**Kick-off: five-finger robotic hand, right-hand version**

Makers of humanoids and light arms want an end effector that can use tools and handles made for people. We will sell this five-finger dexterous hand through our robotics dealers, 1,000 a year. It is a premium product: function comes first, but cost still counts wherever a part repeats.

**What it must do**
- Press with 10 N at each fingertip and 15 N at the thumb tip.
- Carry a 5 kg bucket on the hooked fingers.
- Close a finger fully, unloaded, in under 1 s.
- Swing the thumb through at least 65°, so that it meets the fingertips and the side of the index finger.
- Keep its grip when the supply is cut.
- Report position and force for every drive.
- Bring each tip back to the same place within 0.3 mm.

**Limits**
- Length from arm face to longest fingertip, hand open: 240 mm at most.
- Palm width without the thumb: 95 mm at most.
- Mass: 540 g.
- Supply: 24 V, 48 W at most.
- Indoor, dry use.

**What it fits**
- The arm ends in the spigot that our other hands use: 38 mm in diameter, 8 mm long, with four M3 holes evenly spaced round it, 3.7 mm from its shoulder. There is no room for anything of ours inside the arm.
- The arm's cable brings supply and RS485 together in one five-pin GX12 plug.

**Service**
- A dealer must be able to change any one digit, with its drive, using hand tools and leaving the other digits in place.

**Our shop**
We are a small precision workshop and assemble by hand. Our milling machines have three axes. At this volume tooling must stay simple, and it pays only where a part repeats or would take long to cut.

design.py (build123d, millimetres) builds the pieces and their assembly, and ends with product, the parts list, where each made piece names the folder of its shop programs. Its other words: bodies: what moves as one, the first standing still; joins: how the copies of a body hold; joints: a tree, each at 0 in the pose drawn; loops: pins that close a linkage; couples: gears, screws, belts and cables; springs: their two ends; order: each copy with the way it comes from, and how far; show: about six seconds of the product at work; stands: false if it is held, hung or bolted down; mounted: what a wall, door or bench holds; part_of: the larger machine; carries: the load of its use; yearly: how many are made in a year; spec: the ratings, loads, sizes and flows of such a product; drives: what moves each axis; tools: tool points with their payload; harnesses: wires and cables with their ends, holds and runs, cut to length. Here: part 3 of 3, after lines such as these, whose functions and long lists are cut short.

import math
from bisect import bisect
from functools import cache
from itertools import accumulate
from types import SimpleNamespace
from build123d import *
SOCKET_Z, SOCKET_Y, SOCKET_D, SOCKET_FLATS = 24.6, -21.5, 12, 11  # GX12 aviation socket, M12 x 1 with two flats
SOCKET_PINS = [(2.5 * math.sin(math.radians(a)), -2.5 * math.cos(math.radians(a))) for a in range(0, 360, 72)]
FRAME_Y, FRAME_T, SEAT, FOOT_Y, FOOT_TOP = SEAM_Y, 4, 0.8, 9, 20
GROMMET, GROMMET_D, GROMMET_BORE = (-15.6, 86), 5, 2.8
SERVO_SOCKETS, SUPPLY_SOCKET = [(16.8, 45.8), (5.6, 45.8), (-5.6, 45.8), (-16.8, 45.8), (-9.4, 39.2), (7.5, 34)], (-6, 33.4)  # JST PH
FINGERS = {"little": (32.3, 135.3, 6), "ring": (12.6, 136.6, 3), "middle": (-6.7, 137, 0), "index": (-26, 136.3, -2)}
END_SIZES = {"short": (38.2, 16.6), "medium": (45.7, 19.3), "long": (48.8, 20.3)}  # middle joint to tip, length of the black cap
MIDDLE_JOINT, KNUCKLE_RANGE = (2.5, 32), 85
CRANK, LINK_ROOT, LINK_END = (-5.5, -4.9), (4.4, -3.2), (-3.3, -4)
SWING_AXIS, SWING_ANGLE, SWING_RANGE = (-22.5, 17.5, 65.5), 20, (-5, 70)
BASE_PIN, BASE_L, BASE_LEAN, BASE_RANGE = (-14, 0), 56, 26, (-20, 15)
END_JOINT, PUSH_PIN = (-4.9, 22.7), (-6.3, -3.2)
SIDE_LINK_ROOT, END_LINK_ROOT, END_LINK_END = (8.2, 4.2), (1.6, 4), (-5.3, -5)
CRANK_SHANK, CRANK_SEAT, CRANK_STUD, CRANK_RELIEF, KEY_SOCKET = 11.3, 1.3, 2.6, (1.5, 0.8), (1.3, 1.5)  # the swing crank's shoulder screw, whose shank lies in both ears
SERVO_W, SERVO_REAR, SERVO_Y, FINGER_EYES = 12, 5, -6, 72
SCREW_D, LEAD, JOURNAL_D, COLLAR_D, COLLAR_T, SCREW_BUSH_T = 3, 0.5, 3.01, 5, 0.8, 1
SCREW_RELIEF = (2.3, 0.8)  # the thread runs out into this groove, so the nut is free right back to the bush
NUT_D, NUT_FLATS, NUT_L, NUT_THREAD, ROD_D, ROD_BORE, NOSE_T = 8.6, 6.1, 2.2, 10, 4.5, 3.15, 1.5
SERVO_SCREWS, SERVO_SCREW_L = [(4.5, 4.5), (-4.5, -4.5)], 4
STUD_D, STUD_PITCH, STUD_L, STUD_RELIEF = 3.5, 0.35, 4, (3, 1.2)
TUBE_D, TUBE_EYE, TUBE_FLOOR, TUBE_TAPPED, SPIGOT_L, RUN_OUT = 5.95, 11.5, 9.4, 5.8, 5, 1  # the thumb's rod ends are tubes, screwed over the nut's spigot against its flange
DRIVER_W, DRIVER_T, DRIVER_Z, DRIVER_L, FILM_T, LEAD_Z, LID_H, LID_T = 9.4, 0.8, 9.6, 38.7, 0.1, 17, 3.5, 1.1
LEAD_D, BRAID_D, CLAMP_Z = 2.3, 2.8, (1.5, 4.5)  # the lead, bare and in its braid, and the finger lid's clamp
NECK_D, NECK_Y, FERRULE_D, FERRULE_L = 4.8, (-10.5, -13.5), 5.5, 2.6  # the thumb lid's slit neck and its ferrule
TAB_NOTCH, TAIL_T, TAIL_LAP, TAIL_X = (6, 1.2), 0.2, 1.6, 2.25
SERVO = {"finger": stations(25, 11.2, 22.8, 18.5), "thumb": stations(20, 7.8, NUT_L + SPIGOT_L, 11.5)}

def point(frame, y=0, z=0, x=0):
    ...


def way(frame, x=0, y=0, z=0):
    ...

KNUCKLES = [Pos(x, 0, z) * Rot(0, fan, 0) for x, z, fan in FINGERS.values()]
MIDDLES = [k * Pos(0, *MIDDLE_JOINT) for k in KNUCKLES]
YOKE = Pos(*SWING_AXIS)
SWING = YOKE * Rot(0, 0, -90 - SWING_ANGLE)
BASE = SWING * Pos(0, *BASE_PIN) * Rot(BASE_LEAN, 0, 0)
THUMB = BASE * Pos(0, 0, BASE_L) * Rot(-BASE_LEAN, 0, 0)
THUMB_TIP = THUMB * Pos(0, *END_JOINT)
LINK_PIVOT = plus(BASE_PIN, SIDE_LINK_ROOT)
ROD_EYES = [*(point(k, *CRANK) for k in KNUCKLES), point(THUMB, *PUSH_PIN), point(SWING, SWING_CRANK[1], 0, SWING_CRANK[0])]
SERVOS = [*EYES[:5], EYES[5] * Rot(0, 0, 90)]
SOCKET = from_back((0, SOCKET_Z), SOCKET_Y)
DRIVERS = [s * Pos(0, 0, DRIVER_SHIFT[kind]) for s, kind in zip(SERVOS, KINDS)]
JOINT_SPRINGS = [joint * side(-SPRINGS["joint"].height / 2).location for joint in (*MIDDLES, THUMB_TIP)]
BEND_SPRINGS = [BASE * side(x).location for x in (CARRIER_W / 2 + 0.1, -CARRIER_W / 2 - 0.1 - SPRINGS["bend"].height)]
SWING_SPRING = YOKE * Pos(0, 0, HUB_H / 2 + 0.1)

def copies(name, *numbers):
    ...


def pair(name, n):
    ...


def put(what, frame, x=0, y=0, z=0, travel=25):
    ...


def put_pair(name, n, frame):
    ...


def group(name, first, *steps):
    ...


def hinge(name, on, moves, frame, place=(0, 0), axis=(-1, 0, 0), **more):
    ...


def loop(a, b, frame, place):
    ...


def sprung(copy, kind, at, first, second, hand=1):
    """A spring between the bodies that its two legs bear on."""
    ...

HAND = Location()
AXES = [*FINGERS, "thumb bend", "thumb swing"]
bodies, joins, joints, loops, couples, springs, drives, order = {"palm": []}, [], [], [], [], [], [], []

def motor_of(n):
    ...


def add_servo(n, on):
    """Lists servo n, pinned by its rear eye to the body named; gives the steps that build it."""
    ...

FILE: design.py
def add_finger(n, size, k):
    name, knuckle, middle = AXES[n - 1], KNUCKLES[n - 1], MIDDLES[n - 1]
    bracket, first, sleeve, link, spring, clevis = (f"{piece}-{n}" for piece in ("Knuckle bracket", "First segment", "Finger sleeve", "Finger link", "Torsion spring", "Clevis"))
    end, tip, (root_pin, end_pin), dowel, arbor = f"{size} end segment-{k}", f"{size} fingertip-{k}", pair("Link pin", n), f"Bracket dowel-{n}", f"Knurled bush-{n}"
    pins = [f"{piece} pin-{n}" for piece in ("Knuckle", "Middle", "Crank")]
    bodies.update({f"{name} first": [first, sleeve, *pins], f"{name} end": [end, tip, end_pin, arbor, spring], f"{name} link": [link]})
    joins.extend([[sleeve, first, "glue"], [tip, end, "overmould"], [f"Clevis pin-{n}", clevis, "press"], *([p, first, "press"] for p in pins),
                  *([p, bracket, "press"] for p in (root_pin, dowel, *pair("Bush", n))), *([p, end, "press"] for p in (end_pin, arbor))])
    joints.extend([hinge(name, "palm", f"{name} first", knuckle, range=[0, KNUCKLE_RANGE]), hinge(f"{name} middle joint", f"{name} first", f"{name} end", middle),
                   hinge(f"{name} link", "palm", f"{name} link", knuckle, LINK_ROOT)])
    loops.extend([loop(f"{name} link", f"{name} end", middle, LINK_END), loop(f"{name} rod", f"{name} first", knuckle, CRANK)])
    springs.append(sprung(spring, "joint", JOINT_SPRINGS[n - 1], f"{name} end", f"{name} first"))
    # 18:1 at 85% and the M3 screw give 16 mm/s, 119 N at 0.9 A and 270 N at 2 A, on a lever of 5.4 mm at the least. The middle joint doubles the knuckle's speed.
    # 10 N at the tip and the spring take 158 to 216 N: the motor gives that at 1.6 A for a moment, and the screw, which locks itself, holds it without current.
    # At the driver's limit of 2.2 A the screw gets 73 N mm, which still gives the 10 N if the thread's friction rises to 0.16.
    drives.append({"joint": name, "by": motor_of(n), "rated": 0.64, "peak": 1.45, "speed": 130})
    order.extend([
        group(f"{name} finger", first, {"put": [sleeve], "in_place": "opened"},  # the sleeve is stretched over the fork
              group(f"{name} end", end, {"put": [tip], "in_place": "poured"}, put(spring, middle, y=1), put(arbor, middle, x=1), put(link, middle, y=-1), put(end_pin, middle, x=1)),
              put(f"@{name} end", middle, y=-0.13, z=1, travel=50), put(pins[1], middle, x=1),
              group(f"{name} bracket", bracket, *put_pair("Bush", n, knuckle), put(dowel, knuckle, y=1)), put(f"@{name} bracket", knuckle, z=-1), put([pins[0], root_pin], knuckle, x=1),
              add_servo(n, "palm"), put(f"@{name} servo", knuckle, z=-1), put(pins[2], knuckle, x=1), put(clevis, knuckle, z=-1), put(f"Clevis pin-{n}", knuckle, x=1)),
        put(f"@{name} finger", HAND, y=-1, travel=40), *(put(screw, HAND, y=-1) for screw in (*pair("Bracket screw", n), *pair("Clevis screw", n)))])


def add_thumb():
    middle, end, carrier, bracket = "Thumb middle segment-1", "Thumb end segment-1", "Thumb carrier-1", "Swing bracket-1"
    bodies.update({
        "thumb bracket": [bracket, "Swing shaft-1", "Crank screw-1", "Spring stud-1", "Swing spring-1", "Base pivot-1", *pair("Pivot screw", 1)],
        "thumb base": [carrier, "Thumb back cover-1", "Thumb front cover-1", "Carrier pin-1", "Bend servo pin-1", "Right bend spring-1", "Left bend spring-1",
                       *(c for piece in ("Base bush", "Flanged bush", "Thumb cover screw", "Thumb edge screw") for c in pair(piece, 1))],
        "thumb side links": [*pair("Side link", 1), "Side link pin-1", *pair("Bush", 6), *pair("Side link screw", 1)],
        "thumb middle": [middle, "Thumb band-1", *pair("Middle pivot", 1), "End pivot-1", *copies("Pivot screw", *range(3, 9))],
        "thumb end link": ["End link-1"],
        "thumb end": [end, "Thumb tip-1", "End link pin-1", "Knurled bush-5", "Torsion spring-5"]})
    for hub, pressed in ((bracket, ["Swing shaft-1", "Spring stud-1", "Base pivot-1"]), (carrier, ["Carrier pin-1", "Bend servo pin-1", *pair("Base bush", 1), *pair("Flanged bush", 1)]),
                         (end, ["End link pin-1", "Knurled bush-5"]), ("Thumb yoke-1", pair("Bush", 5)), ("Swing clevis-1", ["Clevis pin-5", "Clevis dowel-1"])):
        joins.extend([copy, hub, "press"] for copy in pressed)
    joins.extend([["Thumb band-1", middle, "glue"], ["Thumb tip-1", end, "overmould"]])
    joints.extend([hinge("thumb swing", "palm", "thumb bracket", SWING, axis=(0, 0, -1), range=SWING_RANGE), hinge("thumb bend", "thumb bracket", "thumb base", BASE, range=BASE_RANGE),
                   hinge("thumb middle joint", "thumb base", "thumb middle", THUMB), hinge("thumb end joint", "thumb middle", "thumb end", THUMB_TIP),
                   hinge("thumb side links", "thumb bracket", "thumb side links", SWING, LINK_PIVOT), hinge("thumb end link", "thumb base", "thumb end link", THUMB, END_LINK_ROOT)])
    loops.extend([loop("thumb side links", "thumb middle", THUMB, PUSH_PIN), loop("thumb end link", "thumb end", THUMB_TIP, END_LINK_END), loop("thumb bend rod", "thumb middle", THUMB, PUSH_PIN),
                  {"between": ["thumb swing rod", "thumb bracket"], "at": ROD_EYES[5], "axis": [0, 0, 1]}])
    springs.extend([sprung("Torsion spring-5", "joint", JOINT_SPRINGS[4], "thumb end", "thumb middle"), sprung("Swing spring-1", "swing", SWING_SPRING, "thumb bracket", "palm"),
                    *(sprung(f"{name} bend spring-1", "bend", at, "thumb base", "thumb side links", hand) for name, at, hand in zip(("Right", "Left"), BEND_SPRINGS, (1, -1)))])
    # Bend: 40:1 gives 9 mm/s, 208 N at 0.9 A and 480 N at 2 A, on a lever of 7 mm at the least; 15 N at the tip and the springs take 225 to 345 N. The middle joint runs at 70 degrees a second.
    # Swing: 36:1 gives 10 mm/s, 187 N and 430 N, on a lever of 4 mm at the least. The ratings hold for closing; a servo pulls half as hard, since its collar then slides on the screw bush.
    drives.extend([{"joint": "thumb bend", "by": motor_of(5), "rated": 1.4, "peak": 3.15, "speed": 55}, {"joint": "thumb swing", "by": motor_of(6), "rated": 0.73, "peak": 1.65, "speed": 107}])
    order.extend([
        group("thumb", carrier, *put_pair("Flanged bush", 1, BASE), *put_pair("Base bush", 1, BASE), put("End link-1", BASE, z=1), add_servo(5, "thumb base"), put("@thumb bend servo", BASE, y=-1),
              put(["Carrier pin-1", "Bend servo pin-1"], BASE, x=1), group("swing bracket", bracket, put("Spring stud-1", HAND, z=1), put("Side link pin-1", BASE, x=1)), put("@swing bracket", BASE, y=1, z=-1),
              put("Base pivot-1", BASE, x=1), *put_pair("Side link", 1, BASE), put(middle, THUMB, y=-0.05, z=1, travel=50), put(pair("Middle pivot", 1), THUMB, x=1),
              *put_pair("Bush", 6, BASE), *put_pair("Side link screw", 1, BASE),
              group("thumb end", end, {"put": ["Thumb tip-1"], "in_place": "poured"}, put("Torsion spring-5", THUMB, y=1), put("Knurled bush-5", THUMB, x=1)), put("@thumb end", THUMB, z=1),
              put(["End pivot-1", "End link pin-1"], THUMB, x=1), *(step for n in (2, 3, 4) for step in put_pair("Pivot screw", n, THUMB)),
              {"put": ["Thumb band-1"], "in_place": "opened"},  # the band is stretched over the tip
              put("Right bend spring-1", BASE, x=1), put("Left bend spring-1", BASE, x=-1), put("Swing spring-1", HAND, z=1, travel=12),
              group("yoke", "Thumb yoke-1", *put_pair("Bush", 5, YOKE * Rot(0, 90, 0))), put("@yoke", HAND, y=-1), put("Swing shaft-1", HAND, z=1),
              put("Thumb back cover-1", BASE, x=1), put("Thumb front cover-1", BASE, x=-1), *put_pair("Pivot screw", 1, BASE), *put_pair("Thumb cover screw", 1, BASE), put(pair("Thumb edge screw", 1), BASE, x=1)),
        {"put": ["@thumb"], "path": [[0, 0.95, 0], [-4.9, 0, 0], [0, 50, 0]]},  # through the window, under the rod end, and down into the yoke's seat
        put(pair("Yoke screw", 1), HAND, y=-1), put("Crank screw-1", HAND, z=-1, travel=70)])  # the crank screw is driven through the open wrist


SOCKET_PARTS = ["Socket-1", "Socket insulator-1", *copies("Socket contact", 1, 2, 3, 4, 5)]
joins.extend([["Palm pad-1", "Palm cover-1", "glue"], ["Grommet-1", "Palm frame-1", "glue"], ["Gap pad-1", "Palm frame-1", "glue"]])
joins.extend([f"Insert-{n}", "Wrist shell-1" if n < 3 else "Palm cover-1", "press"] for n in range(1, 7))  # knurled, and melted in with a hot tip
joins.extend([part, SOCKET_PARTS[1], "press"] for part in SOCKET_PARTS if part != SOCKET_PARTS[1])  # the socket is bought in one piece

order.extend([
    {"put": ["Palm frame-1"]},
    group("swing drive", "Swing clevis-1", put("Clevis dowel-1", HAND, y=-1), add_servo(6, "palm"), put("@thumb swing servo", HAND, x=-1), put("Clevis pin-5", HAND, z=-1)),
    put("@swing drive", HAND, y=1), put(pair("Swing clevis screw", 1), HAND, y=1),
    put("Gap pad-1", HAND, y=-1), put("Main board-1", HAND, y=-1, travel=40), put(copies("Board screw", 1, 2, 3, 4), HAND, y=-1),
    group("palm cover", "Palm cover-1", put(pair("Insert", 2), HAND, z=-1), put(pair("Insert", 3), HAND, y=-1), put("Palm pad-1", HAND, y=1)), put("@palm cover", HAND, y=1, travel=60),
    put(pair("Palm screw", 1), HAND, y=-1)])
add_thumb()
order.append(put("Grommet-1", HAND, y=1))  # after the thumb's plug has gone through the slot
for number, (end_size, end_copy) in enumerate((("Short", 1), ("Medium", 1), ("Long", 1), ("Medium", 2)), 1):
    add_finger(number, end_size, end_copy)
order.extend([
    group("wrist shell", "Wrist shell-1", put(pair("Insert", 1), HAND, z=-1), put(SOCKET_PARTS, HAND, y=-1), *(put(f"{piece}-1", HAND, y=1) for piece in ("Socket washer", "Wave washer", "Socket nut"))),
    put("@wrist shell", HAND, y=-1, travel=40), put(pair("Lug screw", 1), HAND, y=-1),
    put("Wrist base-1", HAND, z=-1), put(copies("Foot screw", 1, 2, 3, 4), HAND, z=-1), put(copies("Wrist screw", 1, 2, 3, 4), HAND, z=-1),
    put("Back cover-1", HAND, y=-1, travel=40), put(copies("Cover screw", 1, 2, 3, 4), HAND, y=-1)])

WHITE, BLACK, RUBBER = "#f1f1f5 plastic", "#1c1c1f plastic", "black rubber"
MADE = {
    ("aluminium 6061-T6", "aluminium"): ["Wrist base", "Palm frame", "Knuckle bracket", "Clevis", "Servo housing", "Thumb servo housing"],
    ("aluminium 7075-T6", "aluminium"): ["Thumb yoke", "Swing bracket", "Thumb carrier", "Force flexure", "Swing clevis", "Rod guide", "Thumb rod guide"],
    ("aluminium A380", "#f1f1f5 paint"): ["First segment", "Thumb middle segment"],
    ("PC-ABS", WHITE): ["Back cover", "Palm cover", "Wrist shell"],
    ("PC-ABS", BLACK): ["Thumb back cover", "Thumb front cover", "Servo lid", "Thumb servo lid"],
    ("PA6-GF30", WHITE): ["Short end segment", "Medium end segment", "Long end segment"],
    ("PA6-GF30", BLACK): ["Thumb end segment"],
    ("rubber NBR", RUBBER): ["Palm pad", "Finger sleeve", "Short fingertip", "Medium fingertip", "Long fingertip", "Thumb band", "Thumb tip"],
    ("stainless steel 420", "stainless steel"): ["Base pivot", "Middle pivot", "End pivot", "Side link pin", "Crank screw", "Lead screw", "Thumb lead screw"],
    ("stainless spring steel 301", "stainless steel"): ["Finger link", "Side link", "End link"],
    ("spring steel", "blackened steel"): ["Torsion spring", "Right bend spring", "Left bend spring", "Swing spring"],
    ("brass C260", "brass"): ["Lead ferrule"],
    ("phosphor bronze", "bronze"): ["Nut rod", "Thumb nut rod", "Long rod end", "Short rod end", "Wide rod end", "Bush", "Eye bush", "Knurled bush", "Flanged bush", "Base bush", "Screw bush"],
    ("FR4", "green plastic"): ["Main board", "Driver board"]}
BOUGHT = {
    "Foot screw": "ISO10642 M3x8", "Wrist screw": "ISO10642 M2x6", "Insert": "INSERT M2x3", "Palm screw": "ISO4762 M2x8", "Cover screw": "ISO4762 M1.6x6", "Board screw": "ISO4762 M2x6",
    "Bracket screw": "ISO4762 M2.5x8", "Clevis screw": "ISO4762 M2.5x6", "Swing clevis screw": "ISO4762 M2.5x5", "Yoke screw": "ISO10642 M2.5x8", "Thumb cover screw": "ISO7045 M1.6x6",
    "Thumb edge screw": "TAPPING 1.6x12", "Pivot screw": "ISO7045 M1.6x3", "Lug screw": "ISO4762 M1.6x4", "Side link screw": "ISO7045 M1.6x3"}
# Pins, bushes, springs and bearings are greased. The lead screws and the hollow of their rods are packed with molybdenum disulphide grease, which keeps the thread's friction at 0.10.
PINS = {"hardened dowel pin ISO 8734": {"Knuckle pin": "2.5x14", "Middle pin": "2.5x12", "Crank pin": "2.5x12", "Link pin": "2.5x8", "Clevis pin": "2.5x10", "Swing shaft": "2.5x26",
                                        "Carrier pin": "2.5x12", "Bend servo pin": "2.5x16", "End link pin": "2.5x8"},
        "grooved pin ISO 8745": {"Bracket dowel": "2x8", "Clevis dowel": "2x8", "Spring stud": "2x8"}}
GX12 = "GX12 five-pin panel socket 5 A"
# The gearheads are a micro servo's: two stages of hardened module 0.2 planets and no output bearing, since the screw has its own. They are specified for the motor's free speed,
# for 90 N mm in a grip (53 and 83 are asked) and for 140 at the driver's limit (73 and 133)
# The motors are ordered with flexible leads and a tang on the shaft. At 0.9 A a winding loses 1.2 or 1.4 W, into the aluminium housing that it is bonded in
MOTORS = {"finger": ("10 x 25 mm 8 V 0.9 A 1.5 ohm 34500 rpm", 13), "thumb": ("10 x 20 mm 8 V 0.9 A 1.7 ohm 43000 rpm", 10.5)}
pieces = {
    **{name: {"folder": name.lower().replace(" ", "_"), "material": material, "finish": finish} for (material, finish), names in MADE.items() for name in names},
    **{name: {"bought": standard} for name, standard in BOUGHT.items()},
    **{name: {"bought": f"{kind} {size}", "material": "steel", "finish": "steel"} for kind, sizes in PINS.items() for name, size in sizes.items()},
    **{f"Bearing {ring} ring": {"bought": "thrust ball bearing F3-8M, 3 x 8 x 3.5, C0 930 N", "material": "steel", "finish": "steel", "grams": grams} for ring, grams in (("outer", 0.55), ("inner", 0.3))},
    **{f"{name} gearmotor{part}": {"bought": f"coreless DC motor {MOTORS[kind][0]} with {ratio}:1 planet gearhead", "material": "steel", "finish": "steel", "grams": grams}
       for name, kind, ratio in (("Finger", "finger", 18), ("Bend", "thumb", 40), ("Swing", "thumb", 36)) for part, grams in (("", MOTORS[kind][1]), (" output", 0.2))},
    **{name: {"bought": f"diaphragm strain gauge, full bridge 1000 ohm, with {length} screened flex tail", "material": "polyimide", "finish": "#c8822a plastic", "grams": 0.02}
       for name, length in (("Strain gauge", "long"), ("Thumb strain gauge", "short"))},
    "Servo screw": {"bought": "cheese head screw ISO 1207 M1.6x4, A2-70", "material": "steel", "finish": "steel", "grams": 0.11},
    "Position track": {"bought": "linear potentiometer element, conductive plastic, 10 kohm, 14 x 4", "material": "FR4", "finish": BLACK, "grams": 0.03},
    "Position wiper": {"bought": "potentiometer wiper, precious-metal brushes on an insulating stud", "material": "PA6", "finish": BLACK, "grams": 0.02},
    "Grommet": {"bought": "rubber grommet, 2.8 bore, for a 5 mm hole in 4 mm plate", "material": "rubber NBR", "finish": RUBBER, "grams": 0.12},
    "Gap pad": {"bought": "self-adhesive thermal gap pad 20 x 6.8 x 0.5, 3 W/mK", "material": "silicone", "finish": "grey rubber", "grams": 0.2},
    "Socket": {"bought": GX12, "material": "brass", "finish": "nickel", "grams": 5, "threads": [{"male": True, "d": SOCKET_D, "pitch": 1, "from": [0, 0, 0], "to": [0, 0, -7]}]},
    "Socket insulator": {"bought": GX12, "material": "PA6", "finish": BLACK, "grams": 0.8},
    "Socket contact": {"bought": GX12, "material": "brass", "finish": "nickel", "grams": 0.1},
    "Socket washer": {"bought": "plain washer 12.2 x 17 x 0.5", "material": "steel", "finish": "nickel", "grams": 0.43},
    "Wave washer": {"bought": "wave washer 12.2 x 17 x 0.3, 1.5 high when free", "material": "spring steel", "finish": "steel", "grams": 0.26},
    "Socket nut": {"bought": "GX12 panel nut M12 x 1", "material": "brass", "finish": "nickel", "grams": 1.7, "threads": [{"male": False, "d": SOCKET_D, "pitch": 1, "from": [0, 0, 0], "to": [0, 0, 2.5]}]}}
for name in ("Torsion spring", "Right bend spring", "Left bend spring", "Swing spring"):
    pieces[name]["flexible"] = True
long, short = SERVO.values()
for name, male, d, pitch, z0, z1 in (
        ("Crank screw", True, 2, 0.4, -CRANK_STUD, -CRANK_RELIEF[1]), ("Servo screw", True, 1.6, 0.35, -SERVO_SCREW_L, 0),
        ("Lead screw", True, SCREW_D, LEAD, long.nut + SCREW_RELIEF[1], long.tip), ("Thumb lead screw", True, SCREW_D, LEAD, short.nut + SCREW_RELIEF[1], short.tip),
        ("Nut rod", False, SCREW_D, LEAD, long.nut, long.nut + NUT_THREAD), ("Nut rod", False, STUD_D, STUD_PITCH, long.rod - STUD_L, long.rod), ("Long rod end", True, STUD_D, STUD_PITCH, -STUD_L, -STUD_RELIEF[1]),
        ("Thumb nut rod", False, SCREW_D, LEAD, short.nut, short.rod), ("Thumb nut rod", True, ROD_D, LEAD, short.rod - SPIGOT_L + RUN_OUT, short.rod),
        *((f"{width} rod end", False, ROD_D, LEAD, RUN_OUT, SPIGOT_L) for width in ("Short", "Wide"))):
    pieces[name].setdefault("threads", []).append({"male": male, "d": d, "pitch": pitch, "from": [0, 0, z0], "to": [0, 0, z1]})


def servo_lead(n, run, after, cover=None, **holds):
    """Four fine-stranded wires, soldered to the servo's driver, clamped by its lid, and plugged into the main board. The thumb's two run in braid, and are threaded through ferrule and lid first."""
    at = DRIVERS[n - 1]
    out, lid, clamp, free = ((way(at, z=-1), f"Servo lid-{n}", point(at, -SERVO_W / 2 - TAIL_T - LEAD_D / 2, sum(CLAMP_Z) / 2), 12.5) if n < 5 else
                             (way(at, y=-1), f"Thumb servo lid-{n - 4}", point(at, sum(NECK_Y) / 2, LEAD_Z), 4.1))
    return {"name": f"{AXES[n - 1].capitalize()} lead", "after": f"Servo screw-{4 * n}", "runs": [["servo", free, "lid"], {"via": ["lid", *run, "main"], **({"cover": cover} if cover else {})}],
            "holds": {"lid": {"by": lid, "at": clamp, "along": out, "after": lid}, **{name: {**hold, "after": after} for name, hold in holds.items()}},
            "ends": {"servo": {"board": f"Driver board-{n}", "ref": "J1", "out": out},
                     "main": {"board": "Main board-1", "ref": f"J{n}", "after": after, "keyed": "any socket serves: the servos share one bus, and each has its address"}},
            "wires": [[net.format(n), f"servo.{k}", f"main.{k}", f"AWG{26 if amps > 1 else 30} silicone {colour}", amps] for k, (net, colour, amps) in enumerate(SERVO_WIRES, 1)]}


# Rails: 24 V, 2 A from the arm through the GX12 socket and J7, behind a 2 A fuse; 8 V, 5 A from the main board's converter, through a 2 A fuse each to J1 to J6, with a surge diode that takes the motors' braking energy;
# 3.3 V, under 50 mA, from a regulator on each board. RS485 comes in with the supply; the arm's stop cuts the 24 V.
# Each motor (0.9 A, 2 A peak) is soldered by its tails to the H-bridge of its own driver board, which measures the current, reports it, and chops it at 2.2 A.
# A stalled motor takes only its losses from the rail, 0.6 A in a full grip, so five digits draw 2.9 A; from the reports the main board keeps the sum under 5 A, and a stall is cut off after 0.3 s.
# Strain gauge and position track are soldered to the same board. A full grip gives 1 mV, which is filtered and amplified 400 times for the processor; the zero is taken anew whenever the digit runs free.
# Lead n brings it 8 V and the serial bus from Jn. The screws lock themselves, so there are no brakes.
SERVO_WIRES = [("GND", "black", 2), ("+8V>SERVO{}", "red", 2), ("RX", "yellow", 0.01), ("TX", "blue", 0.01)]
SUPPLY_WIRES = [("GND", "black", 2), ("+24V", "red", 2), ("A", "yellow", 0.05), ("B", "green", 0.05), ("GND", "white", 0.05)]
harnesses = [
    *(servo_lead(n, [32, point(SERVOS[n - 1], -7.8, 2), [SERVO_SOCKETS[n - 1][0], -14.5, 53]], f"Clevis screw-{2 * n}") for n in (1, 2, 3, 4)),
    servo_lead(5, [42, point(SWING, -2, 25, 5), "slot", 66, [GROMMET[0], -8, 83], [-15.2, -12, 74], [-14, -13, 58], [-11, -16, 48]], "Grommet-1", "braid",
               slot={"by": "Grommet-1", "at": [GROMMET[0], FRAME_Y + FRAME_T / 2, GROMMET[1]], "along": [0, 1, 0]}),
    servo_lead(6, [27, [13, 16, 42]], "Board screw-1", "braid"),
    {"name": "Supply", "after": "Socket nut-1", "runs": [["socket", 56, [5, -6, SOCKET_Z], [14, -10, 26], [12, -16, 34], [0, -18, 35], "main"]],
     "ends": {"socket": {"on": "Socket insulator-1", "by": "solder", "at": point(SOCKET, 0, -9.5), "out": [0, 1, 0], "pins": {str(k): point(SOCKET, y, -9.5, x) for k, (x, y) in enumerate(SOCKET_PINS, 1)}},
              "main": {"board": "Main board-1", "ref": "J7"}},  # plugged in while the wrist shell is held off
     "wires": [[net, f"socket.{k}", f"main.{k}", f"AWG24 silicone {colour}", amps] for k, (net, colour, amps) in enumerate(SUPPLY_WIRES, 1)]}]

product = {
    "name": "Five-finger dexterous hand", "yearly": 1000, "pieces": pieces, "bodies": bodies, "joins": joins, "joints": joints, "loops": loops, "couples": couples,
    "springs": springs, "drives": drives, "harnesses": harnesses, "order": order, "stands": False, "mounted": ["Wrist base-1"], "part_of": "robot arm",
    "tools": [*({"on": tip, "at": point(m, 9, END_SIZES[tip.split()[0].lower()][0] - 6), "payload_kg": 1}
                for tip, m in zip(("Short fingertip-1", "Medium fingertip-1", "Long fingertip-1", "Medium fingertip-2"), MIDDLES)),
              {"on": "Thumb tip-1", "at": point(THUMB_TIP, 8, 19), "payload_kg": 1.5}],
    "show": [{"move": {"thumb swing": 66, "thumb bend": -16}, "seconds": 0.8}, {"move": {"index": 38.7, "thumb bend": -4}, "seconds": 0.8},
             {"move": {"index": 0, "thumb bend": -20}, "seconds": 0.7}, {"move": {"little": 36, "ring": 34, "middle": 32, "index": 30, "thumb bend": -12}, "seconds": 0.9},
             {"move": {"thumb swing": 0, "thumb bend": -5}, "seconds": 0.8}, {"move": {**dict.fromkeys(FINGERS, 82), "thumb bend": 4}, "seconds": 1},
             {"move": dict.fromkeys(AXES, 0), "seconds": 1}],
    "carries": [{"on": copies("First segment", 1, 2, 3, 4), "newtons": 50, "way": [0, -1, 0]}],  # a 5 kg bucket
    "spec": {"size": [None, None, 217.8], "grams": 540, "volts": 24, "watts": 48,
             "loads": [{"on": "Long end segment-1", "newtons": 10, "way": [0, -1, 0], "at": point(MIDDLES[2], 7, 42)},
                       {"on": "Thumb end segment-1", "newtons": 15, "way": way(THUMB_TIP, y=-1), "at": point(THUMB_TIP, 6, 19)}]}}
